**Background**

A cleaning contractor looks after washrooms in offices and airports and cannot fill its night shifts. It wants a washroom cleaning robot: a wheeled mobile base with an arm that scrubs toilets and urinals and takes the dirty water away. Attendants start it and move it aside; they are not technicians.

**Goals**

- Drive at 1.2 m/s or more between washrooms, and line up with a bowl in a cubicle 900 mm wide.
- Carry 5 kg at the arm's tool mount, out to at least 600 mm from the arm's base axis with the tool pointing down, and reach into a bowl whose rim is 400 mm high.
- Carry at least 7 litres of clean water, and take the same amount back.
- Work for 3 hours on a charge, at 48 V.
- Stop before it touches a person, even if its main computer has failed.
- Let an attendant stop it at once, and push it or its arm aside with a flat main battery.

**Constraints**

- Width at most 650 mm over everything that sticks out, for doors with 800 mm clear.
- Dry mass at most 160 kg.
- Climb a ramp of 1:12, and stand on it without power when full.
- Keep all wheels on a tiled floor that is uneven by 5 mm.
- Wet floors, splashes, detergent, 5 to 40 °C.
- Tool mount to ISO 9409-1-50-4-M6, for the contractor's other tools.
- 50 robots a year.
- Cost aim: €30,000 each for parts and labour, and €20,000 in all for dedicated tooling.
- The maker is a small sheet-metal and machine-building shop with two fitters. It has no money for hard tooling.

# The design

**What the ramp, the bowl and the payload ask**

I budget 125 kg dry, but the pieces add up to about 142 kg. I size for 162 kg with 20 kg of water. A 1:12 ramp then pulls with 162 × 9.81 × 0.083 = 132 N. For the arm, 5 kg at 0.72 m is 35 N m at the shoulder before the links' own weight. For the running gear I take 450 N on a front wheel when driving, and twice that for a knock.

**Moving sideways where there is no room to turn**

From its rear sensors to the arm's foot the robot is about 1.08 m long, so it cannot turn round in a 900 mm cubicle. Two driven wheels with castors would correct a sideways error only by shunting. Roller wheels move sideways, but stand on small rollers on wet tiles. I steer and drive all four wheels, each on a 200 × 64 mm rubber tyre whose steering axis passes through the tyre's middle. Wheelbase is 494 mm and track 364 mm.

Each wheel has a hub motor of 8 N m, 22 N m peak. The ramp needs 132 × 0.1 / 4 = 3.3 N m per wheel. At 860 °/s the robot does 1.5 m/s. So that the robot cannot run away, each hub must hold 1.5 × 132 × 0.1 / 4 = 5 N m without power; brakes of 4 N m would hold 160 N, only a fifth more than the ramp's pull. A spring-applied brake of 5 N m in each hub makes it 4 × 5 / 0.1 = 200 N. It is 18.5 mm long, so the outer bearing sits 36 mm from the wheel's middle and the inner one 32.

Turning a standing tyre takes about 0.8 × 450 N × 23 mm = 8 N m. A 5 N m gear motor with a 20:60 spur pair gives about 14 N m. A crossed roller bearing carries each corner, and a pin stops it at ±100° so that the wheel's leads cannot wind up. Steering has no brake; the parked wheels stand in an X.

**Four wheels on an uneven floor**

On a rigid frame one wheel would hang. Each wheel therefore sits on a swing arm with an 18 N/mm strut. The strut's lever is 81 mm against the wheel's 54.5, so the wheel sees 18 × (81 / 54.5)² = 40 N/mm. One tile 5 mm high is shared by four springs, 1.25 mm or 50 N each, against 280 N on the lightest wheel. Travel is nearly 6 mm each way.

**Water behind, arm in front**

The arm stands at the front, 615 mm ahead of the middle, so the tanks go to the rear. Tanks at the front would add their weight to the already heavier axle. The 12 kg battery lies lowest, in a tunnel between the wheels' swept circles. With the arm stretched forward and the tanks empty, load and links tip the robot with about 130 N m about the front axle; the rest, some 130 kg centred 247 mm behind it, resists with about 315 N m.

A splash wall divides the cabinet. Tanks, pump and suction motor are behind it; converters, safety relay and the arm's controller hang on its dry face. The head's two hoses cross the dry bay in a welded duct that ends in the front panel, so a leak runs outside.

Each tank is 180 × 270 × 230 mm. Between the pick-up and the overflow tube's mouth lie 201 mm of water, or 170 × 260 × 201 mm³ less the rounded corners: 8.8 litres.

**Six axes, because the hoses must not wind up**

A round brush could do with five axes. The sixth turns the cleaning head's bayonet, and keeps its hose fittings within 45° of the cabinet. The upper arm is 290 mm between axes and the forearm 351 mm; with the 76 mm wrist offset the tool reaches 717 mm while pointing down.

Each joint is a cartridge with a frameless motor, a 101:1 strain wave reducer, a brake and two encoders. Three sizes serve six joints. With 70 % efficiency:

- J1 turns about the vertical; on the ramp it sees about 65 × 0.083 = 5 N m against 52 rated.
- J2 needs 65 N m. Its motor gives 0.98 × 101 × 0.7 = 69, but the gearing is rated at 52, with a peak of 107.
- J3 needs 37 N m. Its motor gives 46; the gearing is rated at 31, with a peak of 70.
- J4 and J5 carry a load centred 50 mm ahead of the flange at most 165 mm off axis: 8 N m, about 9.6 with the wrist. They are rated at 31 and 10, J5 with a peak of 36.
- J6 needs 2.5 N m for a load 50 mm off centre, against 10.

A larger reducer at J2 would need thicker links: its 90 mm bore already leaves only 5 mm in a 100 mm skin. I keep it slim, since the 0.6 kg cleaning head asks only 33 and 14 N m of J2 and J3. The brakes hold 101, 61 and 30 N m. Crossed roller bearings in the reducers take the tilting moments. In the shoulder's 100 mm tube with its 3.5 mm wall, 107 N m makes about 4 MPa.

**What fifty a year and €20,000 of tooling allow**

The six arm links are hollow, curved shells. Dies for six castings would use up the tooling money, and milling them from solid would waste most of each block. I sand-cast them in A356 and mill only seats and faces. Visor and link caps are printed in PA12, so they need no mould.

The chassis is a 4 mm S235 deck, welded to tunnel and shell. The cabinet has bolted 30 mm posts between a 6 mm floor and a 4 mm top plate, clad in 2 mm 5052. These sheets are cut by laser and folded, so the shapes keep to flat faces and straight bends. Shafts, hub covers and motor cases are turned, with bearing seats that share an axis cut in one chucking where possible. The tanks are rotomoulded in HDPE.

Reducers, motors, brakes, bearings, struts, tyres, battery, sensors, pump and brush are bought.

**Stopping without the computer**

The laser scanner, three rear range sensors and two stop buttons act on a safety relay. It brakes wheels and arm at once; after a stop button it also cuts their supply 1.2 s later. On wet tile I count on 3 m/s² after 0.25 s: 0.38 + 0.38 m, so 0.8 m from 1.5 m/s. The scanner's field reaches 1.6 m, as the arm travels 0.55 m ahead of it.

A standby battery feeds two yellow buttons. One frees the wheels; the other, while held, frees the arm.

**Leads and hoses**

One supply pair and one CAN pair run from joint to joint through hollow shafts, and twist in their free length; J1, J4 and J6 therefore stop at ±360°. Wheel leads go down through the kingpin, and two clips hold them off the tyre. The head's hoses are clipped to the front panel and stretch from there, so the arm carries none.

**Putting it together and getting back in**

1. Weld and coat the chassis; fit drivers, steering, wheels, battery and lid.
2. Bolt on the cabinet floor with its posts, and lower in the splash wall with its units.
3. Hang the front and rear panels, then drop in tray and tanks.
4. Close with the top plate, and add the hood.
5. Hang the left panel and drive its nuts through the open right side; screw on the right panel and hatch from outside.
6. Build the cartridges on the bench, and join the arm from foot to flange.

The battery slides out sideways. The hatch opens both bays, each tank has a 90 mm hand hole, and caps open every link but the foot.

**Check against the brief**

- Speed: met, 1.5 m/s.
- Lining up in a 900 mm cubicle: met by driving sideways, at 0.3 m/s, with 900 − 570 = 330 mm to move in.
- Payload 5 kg: met at 600 mm. J2 needs at most 5 × 9.81 × 0.6 + 30 for the links = 59 N m and J3 37; their gearing bears a mean of 64 and 51. Brakes carry it at full reach; J2's motor has 69 N m for 65 there, on an assumed efficiency that must first be measured on a cold joint. J2 and J3 exceed their gearing's rated torque, which costs life if it is held often: at 59 and 37 N m, 10,000 hours at 2000 rpm shrink by (52 / 59)³ and (31 / 37)³ to 6,800 and 5,900. Whether that is enough must be asked of the contractor.
- Reach 600 mm: met, 717 mm.
- Into the bowl: at 500 mm out the brush tip can get down to about 150 mm above the floor; clearance to real rims is to be tested.
- Water: met, 8.8 litres clean. The waste tank is the same size and takes about 8 before its float shuts it, so both pass 7.
- 3 hours at 48 V: to be tested. 48 V × 24 Ah / 3 h allows a mean of 384 W, of which electronics, fans and open brakes take about 160 W. The other 224 W are less than the suction motor's 250 W alone, so the running times of suction, pump, arm and wheels must be worked out, and a larger battery fitted if they ask more.
- Stopping for people: ahead and behind, to be tested on wet tile. Missed when driving sideways: the scanner's 275° and the rear sensors leave most of both sides unwatched, and only the 0.3 m/s limit helps there. The scanner also looks out only about 0.2 m above the floor, so it sees legs, but not a hand or head that comes near the arm. Two scanners at opposite corners must watch all round, with fields so far past the arm that it has stopped before anyone who walks in can touch it; how they fit within 650 mm and allow for bowl and walls has to be worked out.
- Stop buttons: met; either one brakes wheels and arm through the safety relay.
- Pushing aside with a flat battery: partly missed. If the wheels stand in the X, freeing their brakes does not let the robot roll, as nothing then steers them straight. The standby battery must also feed the steering, so that a button turns the wheels straight, but only while it is held and no stop button is pressed in; its charge has to be worked out. The force that moves the arm is to be tested.
- Width: met, about 570 mm with the wheels turned across.
- Mass: met at about 142 kg, though over my own budget.
- Ramp: met; the brakes hold 200 N against 132, half as much again.
- Uneven floor: met; a wheel loses 50 N, and with the arm stretched forward a rear one still carries (315 − 130) / 0.494 / 2 = 187 N.
- Splashes and detergent: seals, gaskets and the splash wall are in place; to be tested, as is the temperature range.
- Tool mount: met. Bolt circle, threads, pilot diameter and dowel hole follow the standard. In the dowel hole, the cleaning head's sprung pin would keep a tool with a fixed dowel from seating. It therefore has a hole of its own on the same circle, 90° away, and the face of any other tool presses it flush.
- Cost and tooling: not costed. Sand casting, printing, folded sheet and three shared joint sizes serve them. Before release, parts, labour, patterns and tank mould must be priced against both aims, and the two fitters' hours counted for fifty robots a year.

Two limits remain: the head can be released only in its nest, and straight ahead the upper arm may lean back only 70°.

**Unwatched sides and wheels that will not roll**

The model below still has one scanner and steering without standby supply, and no robot is built from it until both are changed.

design.py (build123d, millimetres) builds the pieces and their assembly, and ends with product, the parts list, where each made piece names the folder of its shop programs. Its other words: bodies: what moves as one, the first standing still; joins: how the copies of a body hold; joints: a tree, each at 0 in the pose drawn; loops: pins that close a linkage; couples: gears, screws, belts and cables; rolls: how it runs on the floor; cables: drawn only; order: each copy with the way it comes from, and how far; show: about six seconds of the product at work; along: threaded on before the wire is fixed; yearly: how many are made in a year; spec: the ratings, loads, sizes and flows of such a product; drives: what moves each axis; tools: tool points with their payload. Part 1 of 6:

FILE: design.py
"""Washroom cleaning robot: a four-wheel-steer base, a sheet-metal cabinet with a console, and a six-axis arm.

x runs across the robot, y forward and z up. The console is at the rear and the arm at the front.
"""

import functools
from contextlib import contextmanager
from math import atan2, cos, degrees, hypot, radians, sin, tan
from typing import NamedTuple

from build123d import *


def ring_of(count, circle, start=0):
    """Evenly spaced spots on a circle of that diameter."""
    return [(circle / 2 * cos(radians(start + 360 * k / count)), circle / 2 * sin(radians(start + 360 * k / count))) for k in range(count)]


def grid_of(xs, ys):
    return [(x, y) for y in ys for x in xs]


def shifted(spots, at):
    return [(x + at[0], y + at[1]) for x, y in spots]


def both(value):
    return -value, value


# ---------------------------------------------------------------- sizes: fasteners and fits

PITCH = {2.5: 0.45, 3: 0.5, 4: 0.7, 5: 0.8, 6: 1, 8: 1.25, 20: 1.5}
CLEAR = {2.5: 2.9, 3: 3.4, 4: 4.5, 5: 5.5, 6: 6.6, 8: 9}
HEAD = {2.5: 4.5, 3: 5.5, 4: 7, 5: 8.5, 6: 10, 8: 13}
KEY = {2.5: 2, 3: 2.5, 4: 3, 5: 4, 6: 5, 8: 6}
SNUG, SLIP, BOND, BEARING_FIT, END_PLAY = 0.03, 0.04, 0.05, 0.01, 0.2
LEAD_IN, FUSION = 0.5, 0.03  # a weld stud melts that far into its sheet
SQUEEZE = 0.13  # of a rubber bush's wall
BUSHES = {5: (3.2, 7, 6.5, 0.8), 16: (12, 6, 22, 2.5), 20: (15, 6, 26, 2.5), 30: (24, 6, 36, 2.5)}  # by their hole: bore, sleeve, flange, its height
WASHER_D, WASHER_T = 16, 1.6  # ISO 7089, M8
DOWEL_D, DOWEL_L, DOWEL_TIGHT, DOWEL_LOOSE = 4, 8, 3.98, 4.05
BIG_DOWEL_D, BIG_DOWEL_L, BIG_DOWEL_TIGHT, BIG_DOWEL_LOOSE, BIG_DOWEL_DEPTH = 6, 20, 5.98, 6.05, 9
CLINCH_HOLE = 5.4  # for a self-clinching nut M4
SHORT_THREAD, GRIP = 7, 6  # depth of a small blind thread; metal under the head of a sunk cap screw
CLIP_T, CLIP_W, CLIP_REACH = 1.2, 10, 8  # of a P-clip; its screw stands that far from what it holds

# ---------------------------------------------------------------- sizes: base

WHEELBASE, TRACK, AXLE_Z = 494, 364, 100
BASE_X, BASE_Y, BASE_R = 247, 356, 60  # half width, half length, corner
SHELL_T, SHELL_Z, LID_Z, LID_T = 2, 231, 323, 3
DECK_Z, DECK_T = 242, 4  # upper face of the chassis deck
CLEARANCE, TUNNEL_Y, TUNNEL_T = 105, 121, 2
DOOR_T, DOOR_TOP, DOOR_Y, DOOR_WIDE, DOOR_STEP, DOOR_KNEE, DOOR_RETURN = 1.5, 311, 120, 137, 198, 159, 15
DOOR_SCREWS = grid_of(both(235), both(70))
MAGNET_D, MAGNET_SPOT = 12, (70, 295)
SERVICE_Y, SERVICE_TOP = 115, 283  # the wheel drivers come out by this window behind each door
PILLAR_D, PILLAR_SPIGOT, PILLAR_THREAD = 16, 10, 13
LID_SPOTS = grid_of(both(236), (-168, 0, 168))
RAIL_X, RAIL_L = 115, 690
RAIL_BOLTS, FLOOR_BOLTS = (-315, -150, 150, 315), (-333, 42, 333)
SOCKET_Z, SOCKET_X, BUTTON_X, PANEL_THREAD = 281, 110, -44, 20
BLANK_X, BLANK_HOLE, BLANK_HEAD = 50, 8, 11  # a plugged hole beside the sockets
SCANNER, SCANNER_Z, SCANNER_ABOVE, SCANNER_WINDOW = (80, 60, 80), 262, 15, 35  # its window looks out below the shell
SCANNER_SPOTS, SCANNER_SOCKETS, M12_HOLE, M12_PLUG = grid_of(both(32), (8, -12)), grid_of(both(13), [0]), 20, (15, 40)
BATTERY, BATTERY_SPOTS = (380, 210, 120), grid_of(both(150), both(80))
TRUNK_AT, TRUNK_D, TRUNK_BORE, TRUNK_H = (0, 150), 50, 42, 40  # the harness rises here from the base into the cabinet
BATTERY_LEAD_AT, BATTERY_BUSH, BATTERY_SOCKET = (214.5, 0), 20, 2
SENSOR_LEAD_SPOTS, LEAD_BUSH = grid_of(both(178), [100]), 16

STEER_RANGE, STEER_STOP = 95, 100
STOP_PIN_D, STOP_PIN_L, STOP_PIN_TIGHT, STOP_PIN_R, STOP_STEP = 8, 14, 7.98, 34, 4  # a pin in the gear meets a step under the motor's bridge, so the wheel's leads can't wind up
STOP_STEP_X, STOP_STEP_R = STOP_PIN_R * cos(radians(STEER_STOP)) - STOP_PIN_D / 2, 8
SLEW_BORE, SLEW_D, SLEW_H, SLEW_INNER, SLEW_OUTER, SLEW_PITCH = 35, 95, 15, 45, 83, 66
SLEW_ROLLER, SLEW_SINK, SLEW_CLOCK = 6, 4.4, 22.5
MODULE, GEAR_TEETH, PINION_TEETH, BACKLASH = 1.5, 60, 20, 0.1
GEAR_Z, GEAR_W, GEAR_TOP, KINGPIN_D, KINGPIN_BORE, KINGPIN_SPIGOT = 259, 10, 284, 56, 18, 24
PINION_X = MODULE * (GEAR_TEETH + PINION_TEETH) / 2
PINION_Z, PINION_W, PINION_HUB, PINION_HUB_D, PINION_BORE = 258, 12, 10, 22, 10
KEY_W, KEY_TOP, KEYWAY_TOP = 3, 6.2, 6.4  # DIN 6885
BRIDGE_X, BRIDGE_Y, BRIDGE_FOOT, BRIDGE_Z, BRIDGE_T = (-26, 86), 56, 12, 279, 5
HOUSING_D, HOUSING_T, HOUSING_SPIGOT, HOUSING_LIP, HOUSING_BORE = 120, 9, 100, 3, 62  # seats the bearing and the seal on one axis
HOUSING_SPOTS = [ring_of(1, 111, side + angle)[0] for side in (0, 180) for angle in (-40, 0, 40)]
BRIDGE_SEAT, BRIDGE_EYE = HOUSING_SPIGOT, 43  # the bridge's feet are bored to fit round the housing, which sets the gears' centres
STEERING_SEAL_D, STEERING_SEAL_DEPTH, LIP_SEAL_W = 72, 5, 4
BRIDGE_SPOTS, READER_SPOTS = grid_of((42, 74), both(BRIDGE_Y - BRIDGE_FOOT / 2)), grid_of([26], both(9))
STEER_MOTOR_D, STEER_MOTOR_H, STEER_MOTOR_PILOT, STEER_MOTOR_CIRCLE = 57, 42, 26, 40
KNUCKLE_Z, KNUCKLE_T, KNUCKLE_R, KNUCKLE_HALF, LEG_X = 226, 8, 15, 32, 53
LEAD_CLIP, PLATE_CLIP_Y, LEG_CLIP_AT = 9.5, 42, (28, 165)  # two clips on the knuckle hold the wheel's leads off the tyre
PIVOT_AHEAD, STRUT_BEHIND, ARM_SLOPE = 57, 44, 17  # along the swing arm, which rises toward its pivot
STRUT_TOP, STRUT_X, STRUT_D, STRUT_EYE, SWING = (-4, 192), 73, 18, 19.8, 6
SLEEVE_D, SLEEVE_L = 12, 20  # an M8 screw clamps one in each eye of the strut
SWING_X, SWING_TAIL, SWING_MIDDLE, SWING_BOSS, AXLE_RECESS = 54, 9, 14, 22.8, 3
SWING_OUTLINE = [(-STRUT_BEHIND - 11, -9, 9), (0, -20, 60), (PIVOT_AHEAD + 16, -16, 15), (PIVOT_AHEAD + 16, 16, 15), (0, 20, 60), (-STRUT_BEHIND - 11, 9, 9)]
SWING_STEPS = (-19, PIVOT_AHEAD - 16)
BUSH_BORE, BUSH_D, BUSH_L, BUSH_FLANGE = 18, 20, 12, 26
PIN_L, PIN_HEAD, PIN_GRIP, PIN_BORE = 25, 7, 27, 8.5

# A wheel has its z outward
TYRE_D, TYRE_W, TYRE_BORE, TREADS, TREAD_DEPTH, CROWN = 200, 64, 129.1, 24, 2, 0.6  # the bore is bonded to the rim
RIM_D, RIM_BORE, RIM_W, COVER_D, COVER_T, COVER_CIRCLE = 129, 113, 56, 134, 3, 121
DOME_D, DOME_TOP_D, DOME_Z, HUB_CAP_D, HUB_CAP_Z, INNER_DOME_Z = 104, 90, 48, 42, 56, 42
HUB_BEARING_Z, OUTER_BEARING_Z, AXLE_D, AXLE_BORE, AXLE_CIRCLE = 32, 36, 30, 10, 20  # the brake sits before the outer bearing
INNER_BEARING, OUTER_BEARING = (30, 42, 7), (17, 35, 10)  # 6806 and 6003
HUB_STATOR_D, HUB_STATOR_BORE, HUB_STACK, AXLE_FLAT = 105, 32, 25, 14.5
AXLE_SLOT, AXLE_SLOT_W, AXLE_THREAD, RIM_THREAD, COVER_PILOT = (-31, -13), 7, 11, 8, 3
HUB_GRIP = 0.015  # the bearings' outer rings turn under the load, and are that tight in the covers (N7); the inner rings slide on the axle
COVER_RING, RING_CHAMFER, HUB_SEAL_D, HUB_SEAL_Z, HUB_BOSS_D = (113, 1), 1.45, 40, 42.5, 46  # an O-ring under each cover, a lip seal on the axle
HUB_BRAKE_D, HUB_BRAKE_Z, HUB_BRAKE_CIRCLE, DRIVE_PIN_CIRCLE = 70, 31, 62, 46
WHEEL_LEADS, LEAD_SEAL_D, LEAD_SEAL_L = ((5, 2.2), (4, -2.6)), 12, 8  # diameter and lane of the motor's lead and of the signal lead

# ---------------------------------------------------------------- sizes: cabinet and hood

SHEET = 2
SIDE_X, END_X, END_Y, SIDE_Y = 262, 237, 370, 348
PANEL_Z, SIDE_TOP, CABINET_Z = 365, 910, 941
PROFILE, SLOT, SLOT_DEPTH, CORE = 30, 8.2, 9, 6.75  # slotted profile 30 x 30, slot 8
FLOOR_T, TOP_PLATE_Z, TOP_PLATE_T = 6, 900, 4
FLOOR_Z = LID_Z + LID_T + PROFILE + FLOOR_T
SIDE_POST_Y, REAR_POST_X, FRONT_POST_X = 320, 215, 75
STUD_ZS, GUSSET_ZS = (420, 570, 840), (420, 495, 570)
VENT_AT, VENT_OUT, VENT_IN, VENT_T, VENT_EDGE = (177, 636), (127, 218), (118, 199), 10, 4
SLATS, SLAT_PITCH, SLAT_W, SLAT_T, SLAT_ANGLE, COMB_W = 20, 19.7, 20, 2, 40, 20
VENT_SPOTS = grid_of((-87, 0, 87), both(207))
GUARD, GUARD_SPACER, GUARD_SLOT, GUARD_PITCH = (122, 214), 10, (68, 6), (74, 9)  # behind the louvre
HATCH_AT, HATCH_OPEN, HATCH_LAP = (0, 635), (265, 195), 25
BAR_X, BAR_Z, BAR_H, BAR_T, BAR_SCREWS = 245, 340, 26, 5, (-233, -83, 83, 233)
BRACKET_XS, BRACKET_W, BRACKET_Z, BRACKET_H, BRACKET_T = (-198, 0, 198), 48, 276, 82, 4
BRACKET_SCREWS, RANGE_Z, RANGE_SCREWS = grid_of(both(17.5), [350]), 296, both(18)
BACKSTOP_L = 18  # passes a knock on a range sensor to the base's shell
HOOD_Z, HOOD_FRONT, HOOD_FOOT, CONSOLE_ANGLE, CONSOLE_T = 1108, 113, 295, 45, 3
HOOD_SPOTS = grid_of(both(220), (-280, -60, 260))
SCREEN, SCREEN_AT, BEZEL_T, SCREEN_BODY = (190, 139), 92, 5, (168, 116, 28)
HANDLE_X, HANDLE_FEET, HANDLE_H, HANDLE_D, HANDLE_R, HANDLE_THREAD = 203, (32, 200), 38, 16, 24, 9
ROSE, ROSE_T, ROSE_SCREWS = (33, 22), 3, grid_of([0], both(11.5))
VISOR_X, VISOR_FACE_X, VISOR_SPAN, VISOR_H, VISOR_SHOULDER, VISOR_WALL = 183, 167, (160, 204), 68, 42, 2.5
VISOR_ROOT, VISOR_CHEEK, VISOR_CHEEK_T = 168, 137, 8
VISOR_SPOTS = grid_of((-150, -50, 50, 150), [190])
TOP_CAMERA, TOP_CAMERA_AT = (90, 25, 25), (179, 100)
LOW_CAMERA, LOW_CAMERA_AT = (124, 26, 29), (183, 357)
TOP_CAMERA_VENT, LOW_CAMERA_PORT = (-32, 32, -6, -3), (-20, 0, -10.5, -1)
CAMERA_SCREWS = grid_of(both(22), [0])
CAMERA_PINHOLE, CAMERA_HOLE, CAMERA_RECESS = 1.5, 16, (14, 8.4, 6)  # the socket lies in a recess underneath, over a hole in the roof
USB_SHELL, USB_GRIP = (8.25, 2.4, 6.65), (12, 6.4, 22)  # USB Type-C

# What the cabinet holds, and its front
ARM_PLATE_T, ARM_PLATE_X, ARM_PLATE_KNEE, ARM_PLATE_TIP, GUSSET_T, GUSSET_FOOT = 12, 90, 596, 726, 12, 400
ARM_PLATE_SCREWS, GUSSET_THREAD, POST_THREAD = (400, 490, 580), 15, 20
ARM_PLATE_HOLE, ARM_PLATE_HOLE_D = (0, 460), 100
POST_DOWEL_Z, GUSSET_DOWEL_Y = 458, 445
WELL_AT, WELL_D, WELL_H, WELL_RIM, WELL_T = (191, 520), 90, 100, 112, 1
WELL_SHELF_T, WELL_REACH = 5, 68
NEST_FLANGE, NEST_FLANGE_T, NEST_CIRCLE, NEST_D, NEST_BORE = 132, 5, 122, 94, 61
NEST_SPOTS = ring_of(3, NEST_CIRCLE)
NEST_LEDGE, NEST_SEAT, NEST_PLAY, NEST_CONE, NEST_MOUTH, NEST_RECESS = 12.5, 4, 0.3, 5, 88, 1.2
KEY_PIN_D, KEY_PIN_L, KEY_PIN_TIGHT, PARKED_TURN = 5, 50, 4.98, 195
BRUSH_D, BRUSH_L, BRUSH_BORE, BRUSH_THREAD = 60, 100, 14, 20
HEAD_D, HEAD_H, HEAD_THREAD, HEAD_CHAMBER, SPIGOT_AT = 80, 40, 13, 33, (0, -10)
PORT_FACE, PORT_FACE_Z, PORT_Z, NOZZLE_AT, NOZZLE_BORE = 27.5, 9, 24, (21.5, 6), 1
LOCK_TURN, TRACK_W, TRACK_DEPTH, LOCK_HOLE, LOCK_MOUTH = 32, 6.2, 1.5, 6.05, 8
SUCTION_NECK, WATER_UNION_L, ELBOW_H, ELBOW_NECK = 18, 20, 15, 15
WALL_Y, WALL_X, WALL_FLANGE, FAN_FLANGE = 20, 235, 28, 200
WALL_SEAL_W, WALL_SEAL_T = 30, 26  # it is 36 thick when free, and is drawn as the side panels squeeze it
FAN_SPOTS, FAN, FAN_T, FAN_HOLES, GRILLE_SLOT, GRILLE_PITCH = [(140, 550), (140, 720)], 120, 25, 105, 7, 10
TRAY_X, TRAY_Y, TRAY_H, TRAY_T, TRAY_R, TRAY_EDGE, TRAY_DRAFT = 187, (-302, -8), 40, 2.2, 16, 6, 3
TRAY_SHEET = 3  # thins to the tray's wall as it is formed
LEAK_SENSOR, LEAK_SENSOR_AT, WEEP_SPOTS = (24, 8, 8), (0, -21), grid_of(both(225), [-16])
TANK, TANK_X, TANK_Y, TANK_R, TANK_WALL, TANK_GROOVE, GROOVE_Y = (180, 270, 230), 90, -158, 20, 5, (37, 6), 15
TANK_PORTS, HAND_HOLE, HAND_HOLE_D = grid_of((-45, 0, 45), [85]), (0, -62), 90
BASKET_D, BASKET_H, PROBE_HEAD = 78, 80, 24
TUBE_TAIL, DIP, FILL_DIP, INLET_DIP, WATER_TUBE, AIR_TUBE = 25, 221, 20, 60, 10, 16
STRAP_W, STRAP_T, STRAP_SCREW_X, PAD_T, PAD_SQUEEZED = 36, 1.5, 206, 5, 3.3
IO_BOARD, IO_BOARD_AT, IO_SPOTS, STANDOFF_H = (130, 90), (-95, 470), grid_of((-60, 0, 60), both(40)), 8
IO_LOAD_PLUGS, IO_FAN_PLUGS = grid_of([-58], (27, 15, 3, -12)), [(-58, -28), (-45, -37)]
IO_PROBE_PLUGS = grid_of((14, 30, 46), [39])
IO_SUPPLY_PLUG, IO_BUS_PLUG = (14, -36), (58, 12)
STOP_THREAD, FRONT_STOP, SIDE_STOP, RESET_AT = 22, (-160, 880), (-30, 1020), (-100, 1020)
WHEEL_RELEASE_AT, ARM_RELEASE_AT = (-170, 1020), (40, 1020)
WATER_HOSE, TANK_HOSE, SUCTION_HOSE = 8, 12, 20  # outside; they fit push-in sockets of 8, tails of 10 and tails of 16
HOSE_BOWS, HOSE_CLIP_ZS = {SUCTION_HOSE: (102, 228), WATER_HOSE: (138, 192)}, (560, 840)  # each of the head's hoses rises at the one x and hangs down at the other
ARM_GLAND_AT = (0, 470)
ANTENNA_AT, ANTENNA_D, ANTENNA_H, ANTENNA_STUD = (FRONT_STOP[0], 770), 50, 16, 20  # outside the metal cabinet
DUCT, DUCT_AT, DUCT_WALL = (40, 80), (206, 408), 2  # leads the cleaning head's two hoses past the electrics
SPRAY_Z, SUCTION_Z, WEEP_Z, HOSE_PLATE, HOSE_PLATE_T = 390, 424, 373, (56, 132), 3
HOSE_PLATE_SCREWS = [(DUCT_AT[0], DUCT_AT[1] + z) for z in both(59)]
DOCK_Z, DOCK_PORTS = 880, {"Dock coupling": -35, "Drain coupling": -73}
OVERFLOW_AT = (-285, 384)  # below the clean tank's top, so that no head of water stands on its lid
EXHAUST_Y, EXHAUST_THREAD, EXHAUST_TUBE, EXHAUST_HOSE = -170, 25, 20, 25
FOOT_T, FOOT_NOTCH = 3, 13  # of a cased unit


class Unit(NamedTuple):
    """A bought unit in a case. It is screwed on from its own side, through notches in its edge, or else by threads in its foot."""

    name: str
    size: tuple
    at: tuple
    grams: int
    finish: str = "dark grey paint"
    threaded: bool = False

    @property
    def spots(self):
        x, y = (side / 2 - (10 if self.threaded else FOOT_NOTCH / 2) for side in self.size[:2])
        return grid_of(both(x), both(y) if self.size[1] > 50 else [0])


WHEEL_DRIVER = Unit("two-channel brushless servo driver 48 V, 2 x 15 A, 30 A peak, CAN, brake output with release input, two-channel stop input, safely limited speed", (70, 100, 28), (165, 62), 280, threaded=True)
WALL_UNITS = {
    "Fuse box": Unit("fuse box with bus bars, 58 V, 60 A main, seven 15 A and four 5 A blade fuses", (110, 70, 36), (125, 465), 260, "black plastic"),
    "Contactor": Unit("DC contactor 48 V 100 A with mirror contact and switched precharge resistor, 48 V coil", (70, 50, 56), (20, 465), 380, "black plastic"),
    "Second contactor": Unit("DC contactor 48 V 100 A with mirror contact, 48 V coil with economiser", (70, 50, 56), (20, 525), 360, "black plastic"),
    "Charge relay": Unit("two-pole DC relay 60 V 25 A, its 12 V coil fed by the charger's pilot", (50, 40, 30), (40, 590), 70, "black plastic"),
    "Arm controller": Unit("robot arm controller, 48 V 500 W, Ethernet and CAN, brake chopper, brake release input, two-channel stop input", (260, 160, 76), (-60, 790), 1600, "light grey paint"),
    "Safety relay": Unit("programmable safety relay 24 V, PL e, 16 safe inputs, CAN, manual reset, contactor feedback, four safe outputs and two delayed contacts", (90, 46, 70), (150, 790), 260, "yellow plastic"),
    "Control converter": Unit("DC converter 48 V to 24 V, 30 W", (70, 44, 25), (150, 855), 120, "aluminium"),
    "Converter 24 V": Unit("DC converter 48 V to 24 V, 500 W", (200, 100, 45), (-90, 620), 1100, "aluminium"),
    "Converter 12 V": Unit("DC converter 48 V to 12 V, 150 W", (110, 70, 36), (125, 655), 400, "aluminium"),
    "Router": Unit("five-port Ethernet router with Wi-Fi and an RP-SMA socket, 12 V 10 W", (110, 80, 30), (125, 570), 300),
}
HUNG_UNITS = {
    "Water pump": Unit("diaphragm pump 24 V 40 W, 2 l/min, 4 bar, with pressure switch and strainer", (80, 160, 70), (-130, -200), 700, "black plastic"),
    "Spray valve": Unit("solenoid valve 24 V 8 W, shut without current, 8 mm hose", (60, 44, 60), (-130, -55), 160, "brass"),
    "Dosing pump": Unit("dosing pump 24 V 5 W with check valve and screw-on 1 l detergent bottle", (80, 80, 220), (170, -230), 420, "white plastic"),
    "Suction motor": Unit("brushless bypass suction motor 24 V 250 W, 12 kPa, with filter, driver and an outlet for a hose of 20", (130, 130, 120), (-10, -210), 1200),
    "Standby battery": Unit("lithium iron phosphate standby battery 48 V 1 Ah, with its charger and a 5 A fuse", (120, 66, 60), (145, 302), 700, "black plastic"),
}
COMPUTER = Unit("fanless computer with GPU, 12 V 60 W, USB 3, Ethernet and CAN", (180, 130, 60), (120, 200), 1500, "black anodised aluminium")

# ---------------------------------------------------------------- sizes: arm

ARM_Y, SHOULDER_Z, FOOT_TO_SHOULDER = 615, 863, 267
UPPER_ARM, ELBOW_AHEAD = 284.5, 53.5
FOREARM, FOREARM_OFFSET = 342.5, 77.5
WRIST_OFFSET, WRIST_TO_FLANGE = 76, 97
POSE = {"J1": -4, "J2": -38, "J3": -46, "J4": 81, "J5": 107, "J6": 195}
LIMITS = {"J1": (-360, 360), "J2": (-118, 120), "J3": (-225, 11), "J4": (-360, 360), "J5": (-97, 180), "J6": (-360, 360)}
LINK_WALL, SEAM = 3.5, 1


class Size(NamedTuple):
    """One size of joint cartridge. Its z runs toward the output, from the seat in the link."""

    frame: int
    outer: float  # reducer
    height: float
    length: float
    output: float
    spline: float
    stator: float  # motor
    stack: float
    air: float
    rotor: float
    hub_screw: float  # next link
    hub_circle: float
    screw: float
    rated: float
    peak: float
    brake: float

    bolt_circle = property(lambda s: s.outer - 6)
    case = property(lambda s: s.stator + 4)
    spigot = property(lambda s: s.outer - 14)
    output_circle = property(lambda s: s.output - 7)
    flange = property(lambda s: s.output + 4)
    roll = property(lambda s: s.outer - 2)
    top = property(lambda s: CASE_FLANGE + s.length)
    depth = property(lambda s: s.top + FLANGE_T - SEAM)
    lead = property(lambda s: s.stator / 2 - 4.5)


LARGE = Size(20, 90, 20, 29, 70, 51, 70, 13, 51, 40, 5, 42, 30, 52, 107, 60)
MEDIUM = Size(17, 80, 19, 26.5, 60, 43, 60, 13, 43, 33, 4, 36, 30, 31, 70, 52)
SMALL = Size(14, 70, 16, 23.5, 50, 36, 50, 8, 35, 26, 4, 30, 25, 10, 36, 50)
RATIO = 101
CASE_FLANGE, CASE_SPIGOT, CASE_END, CASE_FLOOR = 4, 1.5, -26, -18.5
STACK_Z, END_WINDING, AIR_GAP = -13, 4.5, 0.6
JOURNAL, BEARING_OD, BEARING_W, BEARING_LIP = 17, 26, 5, 23.5  # 6803
REAR_BEARING_Z = -25
PRELOAD_GAP = 0.6  # for a wave washer behind the front bearing, which holds the shaft against the wave generator's thrust
WAVE_BORE, WAVE_W, WAVE_FLAT, SHAFT_BORE, SHAFT_END = 19, 7, 8.7, 12, -41.5
BRAKE_T, BRAKE_BORE, BRAKE_FLAT, BRAKE_CIRCLE = 13, 16, 7.5, 42
MOTOR_RING_BORE, RING_D, RING_T, CODE_DISC_D = 15, 20, 2, 26  # the motor is read by a magnet, the output by light, so neither disturbs the other
CODE_DISC_T, CODE_HUB_D = 1, 14
BOARD_SPACER, JOINT_BOARD_D, JOINT_BOARD_HOLE, BOARD_T, REAR_BOARD_T = 5, 52, 13, 1.6, 2
JOINT_BOARD_Z = CASE_END - BRAKE_T - BOARD_SPACER
TUBE_D, TUBE_BORE, TUBE_END, LEAD_HOLE = 11, 8, -50, 5
TUBE_SEAT, TUBE_GRIP, SUPPLY_BOARD_SPACER, TOOL_BOARD_SPACER = 10, 0.04, 6, 8
# A second board is plugged on behind each joint board. It takes the arm's leads, each tied down before its solder joint or plug. The tall parts stand near its middle, in the cap's opening
SUPPLY_IN, SUPPLY_OUT, BUS_IN, BUS_OUT, WIRE_PITCH = (-1, 9.5), (19, 1), (9, 10.5), (14, -9), 6
TIE_IN, TIE_OUT, TIE_W, TIE_T, TIE_ROOM, TIE_SLOT = (-1, 16.5), (10, 0), 2.5, 1, (7, 2.2), (3.5, 1.5)
PHASE_HOLES, BRAKE_PLUG, TOOL_PLUG, STACK_PLUG = [(21, 8), (22, 0), (21, -8)], (-11, -14), (19.5, 1), (-1, -20.5)
BRAKE_PLUG_H = 3.4  # it lies flat between the joint board and the brake, with its mouth toward the rim
SUPPLY_HOLE, PHASE_HOLE, MAGNET_CHIP, OPTICAL_CHIP = 2.15, 1.75, (0, -10), (0, 10.75)
FLANGE_T, FLANGE_BOSS, FLANGE_PILOT, FLANGE_PILOT_H = 10, 6, 20, 3
ROLL_H, ROLL_THREAD, SEAT_T, SEAT_THREAD, SEAL_W = 12, 7.5, 12, 8, 5
CAP_RIM, CAP_RING_T, CAP_GAP, GASKET_T, GASKET_SQUEEZED = 7, 6, 0.3, 1.5, 1.25
TOOL_BODY_D, TOOL_BODY_H = 78, 14
TOOL_D, TOOL_H, TOOL_CIRCLE, TOOL_PILOT, TOOL_PILOT_H, TOOL_THREAD = 63, 3, 50, 31.5, 6, 9  # ISO 9409-1-50-4-M6
# A groove at the floor of the pilot makes a bayonet of it: the head's three lugs enter by the screws' counterbores, and J6 turns 30 degrees
BAYONET_D, BAYONET_LAND, BAYONET_PLAY, LUG_R, LUG_W, LUG_T = 37, 2.5, 0.1, 17.8, 3.6, 3
LOCK_PIN_D, LOCK_PIN_PROUD, LOCK_SLEEVE, LOCK_SLEEVE_L, LOCK_SLEEVE_TIGHT = 5.98, 5, 8, 13, 7.98  # a sprung pin in a hole of its own locks it; any other tool presses it flush
SOCKET_FLAT = 1  # the tool socket's O-ring seals on it
TOOL_PASSAGE, TOOL_PASSAGE_L = 5, 31  # for the socket's leads, between two counterbores

FOOT_D, FOOT_FLANGE_D, FOOT_FLANGE_T, FOOT_CIRCLE = 100, 126, 10, 110
J1_SEAM, J2_SEAM, J3_SEAM, J4_SEAM, J5_SEAM = -113, 66, 48, 157, -40
J6_SEAM = WRIST_TO_FLANGE - TOOL_H - TOOL_BODY_H - SEAM

# A link's skin is lofted through rounded sections. Each row gives a point on the outer side, the opposite point on
# the inner side, the half thickness as a vector, and how full the section is (2 an ellipse, 3 nearly a square).
SHOULDER_ROWS = [
    ((-50, 0, -112), (50, 0, -112), (0, 50, 0), 2),
    ((-50, 0, -102), (50, 0, -102), (0, 50, 0), 2),
    ((-50, 0, -90), (50, 0, -90), (0, 50, 0), 2),
    ((-49, 0, -55), (50, 0, -68), (0, 50, 0), 2),
    ((-48, 0, -12), (50, 0, -57), (0, 50, 0), 2.4),
    ((-48, 0, 52), (50, 0, -52), (0, 50, 0), 2.8),
    ((-24, 0, 58), (52, 0, -50), (0, 50, 0), 2.2),
    ((12, 0, 52), (54, 0, -50), (0, 50, 0), 2),
    ((50, 0, 50), (58, 0, -50), (0, 50, 0), 2),
    ((66, 0, 50), (66, 0, -50), (0, 50, 0), 2),
]
UPPER_ARM_ROWS = [
    ((67, 0, -50), (67, 0, 50), (0, 50, 0), 2),
    ((73, 0, -50), (69, 0, 50), (0, 50, 0), 2),
    ((94, 0, -50), (72, 0, 50), (0, 50, 0), 2.3),
    ((105, 0, -36), (74, 0, 52), (0, 50, 0), 2.8),
    ((105, 0, 12), (74, 0, 56), (0, 50, 0), 2.8),
    ((104, 0, 60), (69, 0, 61), (0, 49, 0), 2.6),
    ((99, 0, 94), (40, 0, 70), (0, 49, 0), 2.3),
    ((91, 0, 124), (4, 0, 104), (0, 48, 0), 2),
    ((87, 4, 158), (-4, 4, 139), (0, 47, 0), 2),
    ((72, 14, 198), (-22, 14, 173), (0, 45, 0), 2),
    ((24, 34, 224), (-52, 34, 209), (0, 43, 0), 2),
    ((4, 50, 231), (-84, 50, 254), (0, 45, 0), 2.3),
    ((3, 53.5, 237), (-88, 53.5, 322), (0, 46, 0), 2.8),
    ((8, 53.5, 238.5), (-62, 53.5, 330.5), (0, 46, 0), 2.2),
    ((18, 53.5, 238.5), (-10, 53.5, 330.5), (0, 46, 0), 2),
    ((35, 53.5, 238.5), (35, 53.5, 330.5), (0, 46, 0), 2),
    ((48, 53.5, 238.5), (48, 53.5, 330.5), (0, 46, 0), 2),
]
ELBOW_ROWS = [
    ((49, 0, -46), (49, 0, 46), (0, 46, 0), 2),
    ((55, 0, -46), (51, 0, 46), (0, 46, 0), 2),
    ((72, 0, -46), (53, 0, 46), (0, 46, 0), 2.3),
    ((81, 0, -32), (54, 0, 48), (0, 46, 0), 2.8),
    ((81, 0, 18), (54, 1, 52), (0, 45, 0), 2.8),
    ((77, 4, 64), (49, 6, 57), (0, 42, 0), 2.8),
    ((64, 18, 100), (34, 22, 56), (10, 38, 0), 2.6),
    ((42, 30, 130), (20, 42, 47), (32, 28, 0), 2.3),
    ((12, 58, 124), (8, 64, 35), (44, 12, 0), 2),
    ((0, 88, 123.5), (0, 88, 31.5), (46, 2, 0), 2),
    ((0, 115, 123.5), (0, 115, 31.5), (46, 0, 0), 2),
    ((0, 140, 123.5), (0, 140, 31.5), (46, 0, 0), 2),
    ((0, 157, 123.5), (0, 157, 31.5), (46, 0, 0), 2),
]
FOREARM_ROWS = [
    ((46, -184.5, 0), (-46, -184.5, 0), (0, 0, 46), 2),
    ((46, -175, 0), (-46, -175, 0), (0, 0, 46), 2),
    ((46, -162, 0), (-46, -160, 0), (0, 0, 46), 2),
    ((52, -147, 0), (-48, -126, 0), (0, 0, 46), 2.2),
    ((68, -130, 0), (5, -119, 0), (0, 0, 42), 2.4),
    ((77, -106, 0), (42, -118, 0), (0, 0, 36), 2.6),
    ((78, -60, 0), (43, -70, 0), (0, 0, 33), 2.8),
    ((76, -15, 0), (43, -40, 0), (0, 0, 33), 2.8),
    ((74, 30, 0), (36, -36, 0), (0, 0, 33), 2.8),
    ((54, 34, 0), (22, -35, 0), (0, 0, 34), 2.2),
    ((10, 36, 0), (6, -36, 0), (0, 0, 36), 2),
    ((-10, 39, 0), (-10, -39, 0), (0, 0, 39), 2),
    ((-28, 39, 0), (-28, -39, 0), (0, 0, 39), 2),
    ((-40, 39, 0), (-40, -39, 0), (0, 0, 39), 2),
]
WRIST_ROWS = [
    ((-41, 0, -39), (-41, 0, 39), (0, 39, 0), 2),
    ((-46, 0, -39), (-43, 0, 39), (0, 39, 0), 2),
    ((-60, 0, -39), (-45, 0, 39), (0, 39, 0), 2.3),
    ((-70, 0, -28), (-46, 0, 41), (0, 39, 0), 2.8),
    ((-70, 0, 14), (-46, 0, 45), (0, 38, 0), 2.8),
    ((-66, 0, 54), (-42, 0, 49), (0, 34, 0), 2.8),
    ((-50, 0, 86), (-28, 0, 51), (0, 29, 0), 2.6),
    ((-30, 2, 101), (-14, 2, 53), (0, 25, 0), 2.3),
    ((-10, 4, 99), (-2, 4, 55), (0, 21, 0), 2.2),
]
WRIST_BARREL = [(J6_SEAM, 39), (40, 39), (12, 36), (-36, 36)]  # y and radius of the barrel round J6
WRIST_DOME = 20


# ---------------------------------------------------------------- features


def level(z, up=1):
    return Plane((0, 0, z), (1, 0, 0), (0, 0, up))


def broken(profile):
    """The corners of an outline; a third number chamfers that corner."""
    corners = []
    for before, here, after in zip(profile[-1:] + profile, profile, profile[1:] + profile[:1]):
        if len(here) == 2:
            corners.append(here)
            continue
        for other in before, after:
            part = here[2] / hypot(other[0] - here[0], other[1] - here[1])
            corners.append((here[0] + (other[0] - here[0]) * part, here[1] + (other[1] - here[1]) * part))
    return corners


def turned_solid(profile, on=Plane.XY):
    section = Face(Wire.make_polygon([(r, 0, z) for r, z in broken(profile)]))
    return Solid.revolve(section, 360, Axis.Z).moved(on.location)


def turned(profile, on=Plane.XY, mode=Mode.ADD):
    """Revolves a half section of (radius, height) corners about the plane's normal."""
    with BuildSketch(Plane(on.origin, on.x_dir, -on.y_dir)) as section:
        Polygon(*broken(profile), align=None)
    revolve(section.sketch, Axis(on.origin, on.z_dir), mode=mode)


def sleeve(bore, d, z0, z1, edge=0):
    """The half section of a plain ring, with its outer edges broken."""
    cut = (edge,) if edge else ()
    return [(bore / 2, z0), (d / 2, z0, *cut), (d / 2, z1, *cut), (bore / 2, z1)]


def sink(on, spots, profile):
    add([turned_solid(profile, on.shift_origin(on.from_local_coords(spot))) for spot in spots], mode=Mode.SUBTRACT)


def holes(on, spots, d, depth):
    sink(on, spots, sleeve(0, d, -depth, 0.1))


def counterbored(on, spots, screw, depth, head_depth):
    r, head = CLEAR[screw] / 2, HEAD[screw] / 2 + 0.25
    sink(on, spots, [(0, -depth), (r, -depth), (r, -head_depth), (head, -head_depth), (head, 0.1), (0, 0.1)])


def countersunk(on, spots, screw, depth, below=0):
    r, head = CLEAR[screw] / 2, 1.12 * screw + below
    sink(on, spots, [(0, -depth), (r, -depth), (r, r - head), (head + 0.1, 0.1), (0, 0.1)])


def tapped(on, spots, screw, depth):
    """Blind threads, drilled two pitches deeper."""
    r, core, end = screw / 2, (screw - PITCH[screw]) / 2, depth + 2 * PITCH[screw]
    sink(on, spots, [(0, -end - drill_tip(2 * core, 140)), (core, -end), (core, -depth), (r, -depth), (r, 0.1), (0, 0.1)])


def reamer_pilot(d):
    return round(d - 0.2, 1)


def drill_tip(d, angle):
    return d / 2 / tan(radians(angle / 2))


def reamed(on, spots, d, depth, in_jig=False):
    """Blind holes for dowels. The mill drills 1 deeper than it reams; in a jig the reamer goes down to the drill's point."""
    core = reamer_pilot(d) / 2
    floor = [(0, -depth - drill_tip(2 * core, 118))] if in_jig else [(0, -depth - 1 - drill_tip(2 * core, 140)), (core, -depth - 1)]
    sink(on, spots, [*floor, (core, -depth), (d / 2, -depth), (d / 2, 0.1), (0, 0.1)])


def rounded_outline(corners):
    """A face through (x, y) corners; a third number rounds that corner."""
    face = Face(Wire.make_polygon([c[:2] for c in corners]))
    for c in corners:
        if len(c) == 3:
            face = face.fillet_2d(c[2], [face.vertices().sort_by_distance(c[:2])[0]])
    return face


def plate(on, corners, thickness, mode=Mode.ADD):
    extrude(rounded_outline(corners).moved(on.location), thickness, on.z_dir, mode=mode)


def window(x0, x1, y0, y1, r=0):
    return [(x, y, r) if r else (x, y) for x, y in ((x0, y0), (x1, y0), (x1, y1), (x0, y1))]


def fold(on, x0, x1, angle, t, r=None):
    """Bends sheet that lies on the plane, and ends at its x axis, up by the angle. Gives the plane of the flange."""
    r = r or t
    axis = Axis(on.from_local_coords((0, 0, t + r if angle > 0 else -r)), on.x_dir if angle > 0 else -on.x_dir)
    edge = Face(Wire.make_polygon([on.from_local_coords(p) for p in ((x0, 0, 0), (x1, 0, 0), (x1, 0, t), (x0, 0, t))]))
    add(Solid.revolve(edge, abs(angle), axis))
    origin = axis.position + (on.origin - axis.position).rotate(Axis((0, 0, 0), axis.direction), abs(angle))
    return Plane(origin, on.x_dir, on.z_dir.rotate(Axis((0, 0, 0), on.x_dir), angle))


def setback(angle, t, r=None):
    """From the start of a bend to its sharp outer corner."""
    return ((r or t) + t) * tan(radians(abs(angle)) / 2)


def radial(angle, r, z):
    """The plane that touches a cylinder about z."""
    return Plane((r * cos(radians(angle)), r * sin(radians(angle)), z), (0, 0, 1), (cos(radians(angle)), sin(radians(angle)), 0))


def simple(*profiles):
    with BuildPart() as piece:
        for profile in profiles:
            turned(profile)
    return piece.part


# ---------------------------------------------------------------- standard parts


def screw_with(profile, key, top, socket):
    with BuildPart() as screw:
        turned(profile)
        with BuildSketch(level(top)):
            RegularPolygon(key / 2, 6, major_radius=False)
        extrude(amount=-socket, mode=Mode.SUBTRACT)
    return screw.part


def make_cap_screw(d, length):  # ISO 4762
    return screw_with([(0, -length), (d / 2, -length, 0.12 * d), (d / 2, 0), (HEAD[d] / 2, 0), (HEAD[d] / 2, d, 0.09 * d), (0, d)], KEY[d], d, 0.55 * d)


def make_button_screw(d, length):  # ISO 7380
    head = [(0.95 * d, 0), (0.95 * d, 0.08 * d), (0.75 * d, 0.35 * d), (0.4 * d, 0.55 * d), (0, 0.55 * d)]
    return screw_with([(0, -length), (d / 2, -length, 0.12 * d), (d / 2, 0), *head], 0.6 * d, 0.55 * d, 0.35 * d)


def make_sunk_screw(d, length):  # ISO 10642
    return screw_with([(0, -length), (d / 2, -length, 0.1 * d), (d / 2, -0.62 * d), (1.12 * d, 0), (0, 0)], 0.65 * d, 0, 0.45 * d)


def make_set_screw(d, length):  # ISO 4026
    return screw_with([(0, -length), (d / 2, -length, 0.15 * d), (d / 2, 0), (0, 0)], d / 2, 0, d / 2)


def make_washer():  # ISO 7089, M8
    return simple(sleeve(8.4, WASHER_D, 0, WASHER_T))


def make_hex_standoff(d, length, stud):
    with BuildPart() as standoff:
        with BuildSketch():
            RegularPolygon(HEAD[d] / 2, 6, major_radius=False)
        extrude(amount=length)
        turned([(0, -stud), (d / 2, -stud, 0.12 * d), (d / 2, 0), (0, 0)])
        holes(level(length), [(0, 0)], d, stud)
    return standoff.part


def make_nut(d, flats, height, flange=0):
    with BuildPart() as nut:
        with BuildSketch():
            RegularPolygon(flats / 2, 6, major_radius=False)
        extrude(amount=height)
        if flange:
            turned(sleeve(0, flange, 0, 1))
        Hole(d / 2)
    return nut.part


def make_flange_bolt(d, length):  # DIN 6921
    with BuildPart() as bolt:
        turned([(0, -length), (d / 2, -length, 0.12 * d), (d / 2, 0), (1.18 * d, 0), (1.18 * d, 1.1), (0, 1.1)])
        with BuildSketch():
            RegularPolygon(HEAD[d] / 2, 6, major_radius=False)
        extrude(amount=1.1 * d)
    return bolt.part


def make_tapping_screw(d, length):
    return screw_with([(0, -length), (0.1 * d, -length), (d / 2, 0.8 * d - length), (d / 2, 0), (0.95 * d, 0), (0.95 * d, 0.83 * d, 0.33 * d), (0, 0.83 * d)], 0.6 * d, 0.83 * d, 0.5 * d)


def make_weld_stud(d, length):  # ISO 13918
    return simple([(0, 0), (0.65 * d, 0), (0.65 * d, 1), (d / 2, 1), (d / 2, length, 0.12 * d), (0, length)])


def make_clinch_nut():  # M4
    return simple([(2, -0.9), (2.7, -0.9), (2.7, 0), (3.95, 0), (3.95, 2), (2, 2)])


def make_standoff():  # M3
    return simple(sleeve(3, 4.2, 0, STANDOFF_H))


def make_magnet(d, height):
    return simple(sleeve(0, d, 0, height, 0.15))


def make_dowel(d=DOWEL_D, length=DOWEL_L):  # ISO 2338
    return simple(sleeve(0, d, 0, length, d / 10))


def make_o_ring(bore, cord):  # ISO 3601
    with BuildPart() as ring:
        Torus((bore + cord) / 2, cord / 2)
    return ring.part


def make_lip_seal(shaft, bore, width):
    a, b = shaft / 2, bore / 2
    return simple([(a, 0), (a + 1, 0), (a + 2, width - 1.5), (b - 1.5, width - 1.5), (b - 1.5, 0), (b, 0), (b, width), (a + 1, width), (a, 1)])


def make_lead_seal(hole):
    """A rubber insert round a wheel's two leads, a twelfth larger than the bore that it is squeezed into."""
    with BuildPart() as insert:
        turned(sleeve(0, hole * 13 / 12, 0, LEAD_SEAL_L, 1))
        for d, lane in WHEEL_LEADS:
            holes(level(LEAD_SEAL_L), [(lane, 0)], d - 0.3, LEAD_SEAL_L)
    return insert.part


def make_inner_ring(bore, outer, width):
    return simple(sleeve(bore, bore + 0.32 * (outer - bore), 0, width))


def make_outer_ring(bore, outer, width):
    shield, race = bore / 2 + 0.16 * (outer - bore) + 0.05, outer / 2 - 0.16 * (outer - bore)
    return simple([(shield, 0.3), (race, 0.3), (race, 0), (outer / 2, 0), (outer / 2, width), (race, width), (race, width - 0.3), (shield, width - 0.3)])

def rubber_bush(hole, bore, length, flange, height):
    """Hangs by its flange; its sleeve is squeezed into the hole."""
    grip = (hole + SQUEEZE * (hole - bore)) / 2
    return [(bore / 2, -length), (grip, -length, (grip - bore / 2) / 4), (grip, 0), (flange / 2, 0), (flange / 2, height, height / 3), (bore / 2, height)]


def make_cable_bush(hole):
    return simple(rubber_bush(hole, *BUSHES[hole]))


def clip_axis(d):
    """From the face that a P-clip is screwed to, to the middle of what it holds."""
    return d / 2 + CLIP_T


def make_p_clip(d):
    """Holds what runs along y, over the origin; its screw stands on +x."""
    reach = d / 2 + CLIP_REACH
    with BuildPart() as clip:
        with BuildSketch(Plane.XZ):
            with Locations((0, clip_axis(d))):
                Circle(d / 2 + CLIP_T)
            Rectangle(reach + CLIP_W / 2, 2 * CLIP_T, align=Align.MIN)
            with Locations((0, clip_axis(d))):
                Circle(d / 2, mode=Mode.SUBTRACT)
        extrude(amount=CLIP_W / 2, both=True)
        holes(level(2 * CLIP_T), [(reach, 0)], CLEAR[4], 2 * CLIP_T)
    return clip.part


def make_cable_tie():
    """Goes round a board, from its underside at z = 0, and round the leads that lie on it along y."""
    x, top = TIE_ROOM[0] / 2, REAR_BOARD_T + TIE_ROOM[1]
    side = Plane.XZ.offset(-TIE_W / 2)
    with BuildPart() as tie:
        plate(side, window(-x - TIE_T, x + TIE_T, -TIE_T, top + TIE_T, TIE_T), TIE_W)
        plate(side, window(-x, x, 0, top), TIE_W, Mode.SUBTRACT)
        plate(level(top + TIE_T), centred((0, 0), (2.5, 2.3), 0.5), 3.6)
    return tie.part


def make_hole_plug():
    r = BLANK_HOLE / 2
    return simple([(0, 0), (r - 1, 0), (r - 1, -6), (r - 0.3, -6), (r + 0.4, -SHELL_T - 0.5), (r, -SHELL_T), (r, 0), (BLANK_HEAD / 2, 0), (BLANK_HEAD / 2, 1.5, 0.8), (0, 1.5)][::-1])


def make_spacer(d, length):
    return simple(sleeve(d + 0.2, 2 * d, 0, length))


# ---------------------------------------------------------------- joint cartridges


def case_spots(s):
    return ring_of(8, s.bolt_circle, 22.5)


def output_spots(s):
    return ring_of(8, s.output_circle, 22.5)


def hub_spots(s):
    return ring_of(6, s.hub_circle)


def dowel_spot(s):
    return ring_of(1, s.hub_circle, 30)


BRAKE_SPOTS = ring_of(3, BRAKE_CIRCLE, 60)


def make_reducer_housing(s):
    """The outer ring of the output bearing, with the hat-shaped flexspline."""
    cup, bore = s.spline / 2 - 0.1, s.output / 2 + 0.05
    with BuildPart() as housing:
        turned([(cup - 0.6, CASE_SPIGOT + 0.5), (s.spigot / 2, CASE_SPIGOT + 0.5), (s.spigot / 2, 0), (s.outer / 2 - SLIP / 2, 0), (s.outer / 2 - SLIP / 2, s.height, LEAD_IN),
                (bore, s.height), (bore, CASE_SPIGOT + 1.2), (cup, CASE_SPIGOT + 1.2), (cup, s.length - FLANGE_BOSS - 1), (cup - 0.6, s.length - FLANGE_BOSS - 1)])
        holes(level(s.height), case_spots(s), CLEAR[3], s.height)
    return housing.part


def make_reducer_output(s):
    """The circular spline, in one with the inner ring of the output bearing."""
    with BuildPart() as output:
        turned(sleeve(s.spline, s.output, CASE_SPIGOT + 1.3, s.length, LEAD_IN))
        holes(level(s.length), output_spots(s), 3, 8)
    return output.part


def make_wave_generator(s):
    with BuildPart() as cam:
        turned(sleeve(WAVE_BORE, s.spline - 1.6, 0, WAVE_W, LEAD_IN))
        plate(Plane.XY, window(WAVE_FLAT + SLIP, WAVE_BORE / 2 + 0.2, -4.5, 4.5), WAVE_W)
    return cam.part


def make_preload_washer():
    """An open wave spring that clings in the bearing's seat. It is drawn flat at its fitted height."""
    return simple(sleeve(21, BEARING_OD + 0.09, 0, PRELOAD_GAP))


def make_stator(s):
    with BuildPart() as stator:
        with BuildSketch():
            Circle(s.stator / 2)
            Circle(s.air / 2, mode=Mode.SUBTRACT)
            with PolarLocations(s.air / 2, 18):
                Rectangle(4, 1.5, mode=Mode.SUBTRACT)
        extrude(amount=s.stack)
        turned(sleeve(s.air + 2, s.stator - 3.6, -END_WINDING, s.stack + END_WINDING, 1.5))
    return stator.part


def make_rotor(s):
    return simple(sleeve(s.rotor, s.air - 2 * AIR_GAP, 0, s.stack))


def make_brake_body(d):
    with BuildPart() as brake:
        turned([(9.5, 0), (d / 2, 0), (d / 2, BRAKE_T, LEAD_IN), (9.5, BRAKE_T), (9.5, 4.1), (17, 4.1), (17, 1.9), (9.5, 1.9)])
        holes(level(BRAKE_T), BRAKE_SPOTS, CLEAR[3], BRAKE_T)
        plate(Plane.XY, window(18, d, -4, 4), BRAKE_T, Mode.SUBTRACT)  # way for the motor's lead
    return brake.part


def make_brake_disc():
    end = SHAFT_END + RING_T - CASE_END + BRAKE_T
    with BuildPart() as disc:
        turned(sleeve(BRAKE_BORE, 18.8, end, BRAKE_T))
        turned(sleeve(18, 33, 2, 4))
        plate(level(end), window(BRAKE_FLAT + SLIP, BRAKE_BORE / 2 + 0.2, -3.5, 3.5), BRAKE_T - end)
    return disc.part


def make_magnet_ring():
    return simple(sleeve(MOTOR_RING_BORE, RING_D, 0, RING_T))


def make_code_disc():
    return simple(sleeve(TUBE_SEAT, CODE_HUB_D, 0, RING_T), sleeve(TUBE_SEAT, CODE_DISC_D, RING_T - CODE_DISC_T, RING_T))


def make_joint_seal(s):
    return make_lip_seal(s.flange, s.outer, SEAL_W)


def motor_case_section(s):
    bore, winding, body = (s.stator + BOND) / 2, s.stator / 2 - 1, s.case / 2
    return [(BEARING_LIP / 2, CASE_END), (body, CASE_END, LEAD_IN), (body, 0), (s.outer / 2 - SLIP / 2, 0, LEAD_IN), (s.outer / 2 - SLIP / 2, CASE_FLANGE),
            (s.spigot / 2 - SLIP / 2, CASE_FLANGE), (s.spigot / 2 - SLIP / 2, CASE_FLANGE + CASE_SPIGOT, 0.3), (bore, CASE_FLANGE + CASE_SPIGOT, LEAD_IN), (bore, STACK_Z),
            (winding, STACK_Z), (winding, CASE_FLOOR), (BEARING_OD / 2, CASE_FLOOR, LEAD_IN), (BEARING_OD / 2, REAR_BEARING_Z), (BEARING_LIP / 2, REAR_BEARING_Z)]


def motor_case(s):
    with BuildPart() as case:
        turned(motor_case_section(s))
        holes(level(CASE_FLANGE), case_spots(s), CLEAR[3], CASE_FLANGE)
        holes(level(CASE_FLOOR), BRAKE_SPOTS, 3, CASE_FLOOR - CASE_END)
        holes(level(CASE_FLOOR), [(s.lead, 0)], LEAD_HOLE, CASE_FLOOR - CASE_END)
    return case.part


def make_motor_case_20():
    return motor_case(LARGE)


def make_motor_case_17():
    return motor_case(MEDIUM)


def make_motor_case_14():
    return motor_case(SMALL)


def wave_z(s):
    return s.top - FLANGE_BOSS - 1 - WAVE_W


def motor_shaft_section(s):
    journal, brake, ring, wave, rotor = (JOURNAL + BEARING_FIT) / 2, (BRAKE_BORE - SNUG) / 2, (MOTOR_RING_BORE - SNUG) / 2, (WAVE_BORE - SNUG) / 2, (s.rotor - SNUG) / 2
    front, rear, end = s.top - FLANGE_BOSS, REAR_BEARING_Z + BEARING_W, s.top - FLANGE_BOSS + BEARING_W
    return [(SHAFT_BORE / 2, SHAFT_END), (ring, SHAFT_END, 0.3), (ring, SHAFT_END + RING_T), (brake, SHAFT_END + RING_T, 0.3), (brake, CASE_END), (journal, CASE_END, 0.2), (journal, rear),
            (9.75, rear), (9.75, STACK_Z - 2), (rotor + 1.5, STACK_Z - 2), (rotor + 1.5, STACK_Z), (rotor, STACK_Z), (rotor, STACK_Z + s.stack, LEAD_IN), (11, STACK_Z + s.stack),
            (11, wave_z(s)), (wave, wave_z(s)), (wave, front, 0.3), (journal, front), (journal, end, 0.3), (SHAFT_BORE / 2, end)]


def motor_shaft(s):
    with BuildPart() as shaft:
        turned(motor_shaft_section(s))
        plate(level(SHAFT_END), window(BRAKE_FLAT, BRAKE_BORE, -6, 6), CASE_END - SHAFT_END, Mode.SUBTRACT)  # for the brake's hub
        plate(level(wave_z(s)), window(WAVE_FLAT, WAVE_BORE, -6, 6), WAVE_W + BEARING_W, Mode.SUBTRACT)  # for the wave generator
    return shaft.part


def make_motor_shaft_20():
    return motor_shaft(LARGE)


def make_motor_shaft_17():
    return motor_shaft(MEDIUM)


def make_motor_shaft_14():
    return motor_shaft(SMALL)


def tube_top(s):
    return s.top + FLANGE_T + FLANGE_PILOT_H - 1


def centre_tube_section(s):
    """Pressed into the output flange up to one shoulder; the other sets the code disc 1.5 from its chip."""
    bore, body, disc, seat = TUBE_BORE / 2, TUBE_D / 2, (TUBE_SEAT - SNUG) / 2, (TUBE_SEAT + TUBE_GRIP) / 2
    return [(bore, TUBE_END, 0.3), (disc, TUBE_END, 0.2), (disc, TUBE_END + RING_T), (body, TUBE_END + RING_T), (body, s.top), (seat, s.top), (seat, tube_top(s), 0.3), (bore, tube_top(s), 0.3)]


def make_centre_tube_20():
    return simple(centre_tube_section(LARGE))


def make_centre_tube_17():
    return simple(centre_tube_section(MEDIUM))


def make_centre_tube_14():
    return simple(centre_tube_section(SMALL))


def flange_section(s):
    """An output flange, from the face of the circular spline: pilot, bearing seat, hard-anodised seal land and spigot."""
    pilot, seat, spigot, top = s.spline / 2 - SLIP / 2, BEARING_W - FLANGE_BOSS + PRELOAD_GAP, FLANGE_PILOT / 2 - SLIP / 2, FLANGE_T + FLANGE_PILOT_H
    return [(TUBE_SEAT / 2, 0, 0.2), (BEARING_LIP / 2, 0), (BEARING_LIP / 2, seat), (BEARING_OD / 2, seat), (BEARING_OD / 2, -FLANGE_BOSS, 0.3), (pilot, -FLANGE_BOSS, LEAD_IN),
            (pilot, 0), (s.flange / 2, 0, LEAD_IN), (s.flange / 2, FLANGE_T, LEAD_IN), (spigot, FLANGE_T), (spigot, top, LEAD_IN), (TUBE_SEAT / 2, top, 1)]


def output_flange(s):
    with BuildPart() as flange:
        turned(flange_section(s))
        counterbored(level(FLANGE_T), output_spots(s), 3, FLANGE_T, FLANGE_T - GRIP)
        tapped(level(FLANGE_T), hub_spots(s), s.hub_screw, SHORT_THREAD)
        reamed(level(FLANGE_T), dowel_spot(s), DOWEL_TIGHT, DOWEL_L / 2)
    return flange.part


def make_output_flange_20():
    return output_flange(LARGE)


def make_output_flange_17():
    return output_flange(MEDIUM)


def make_output_flange_14():
    return output_flange(SMALL)


ROLL_ANGLES = range(0, 360, 45)
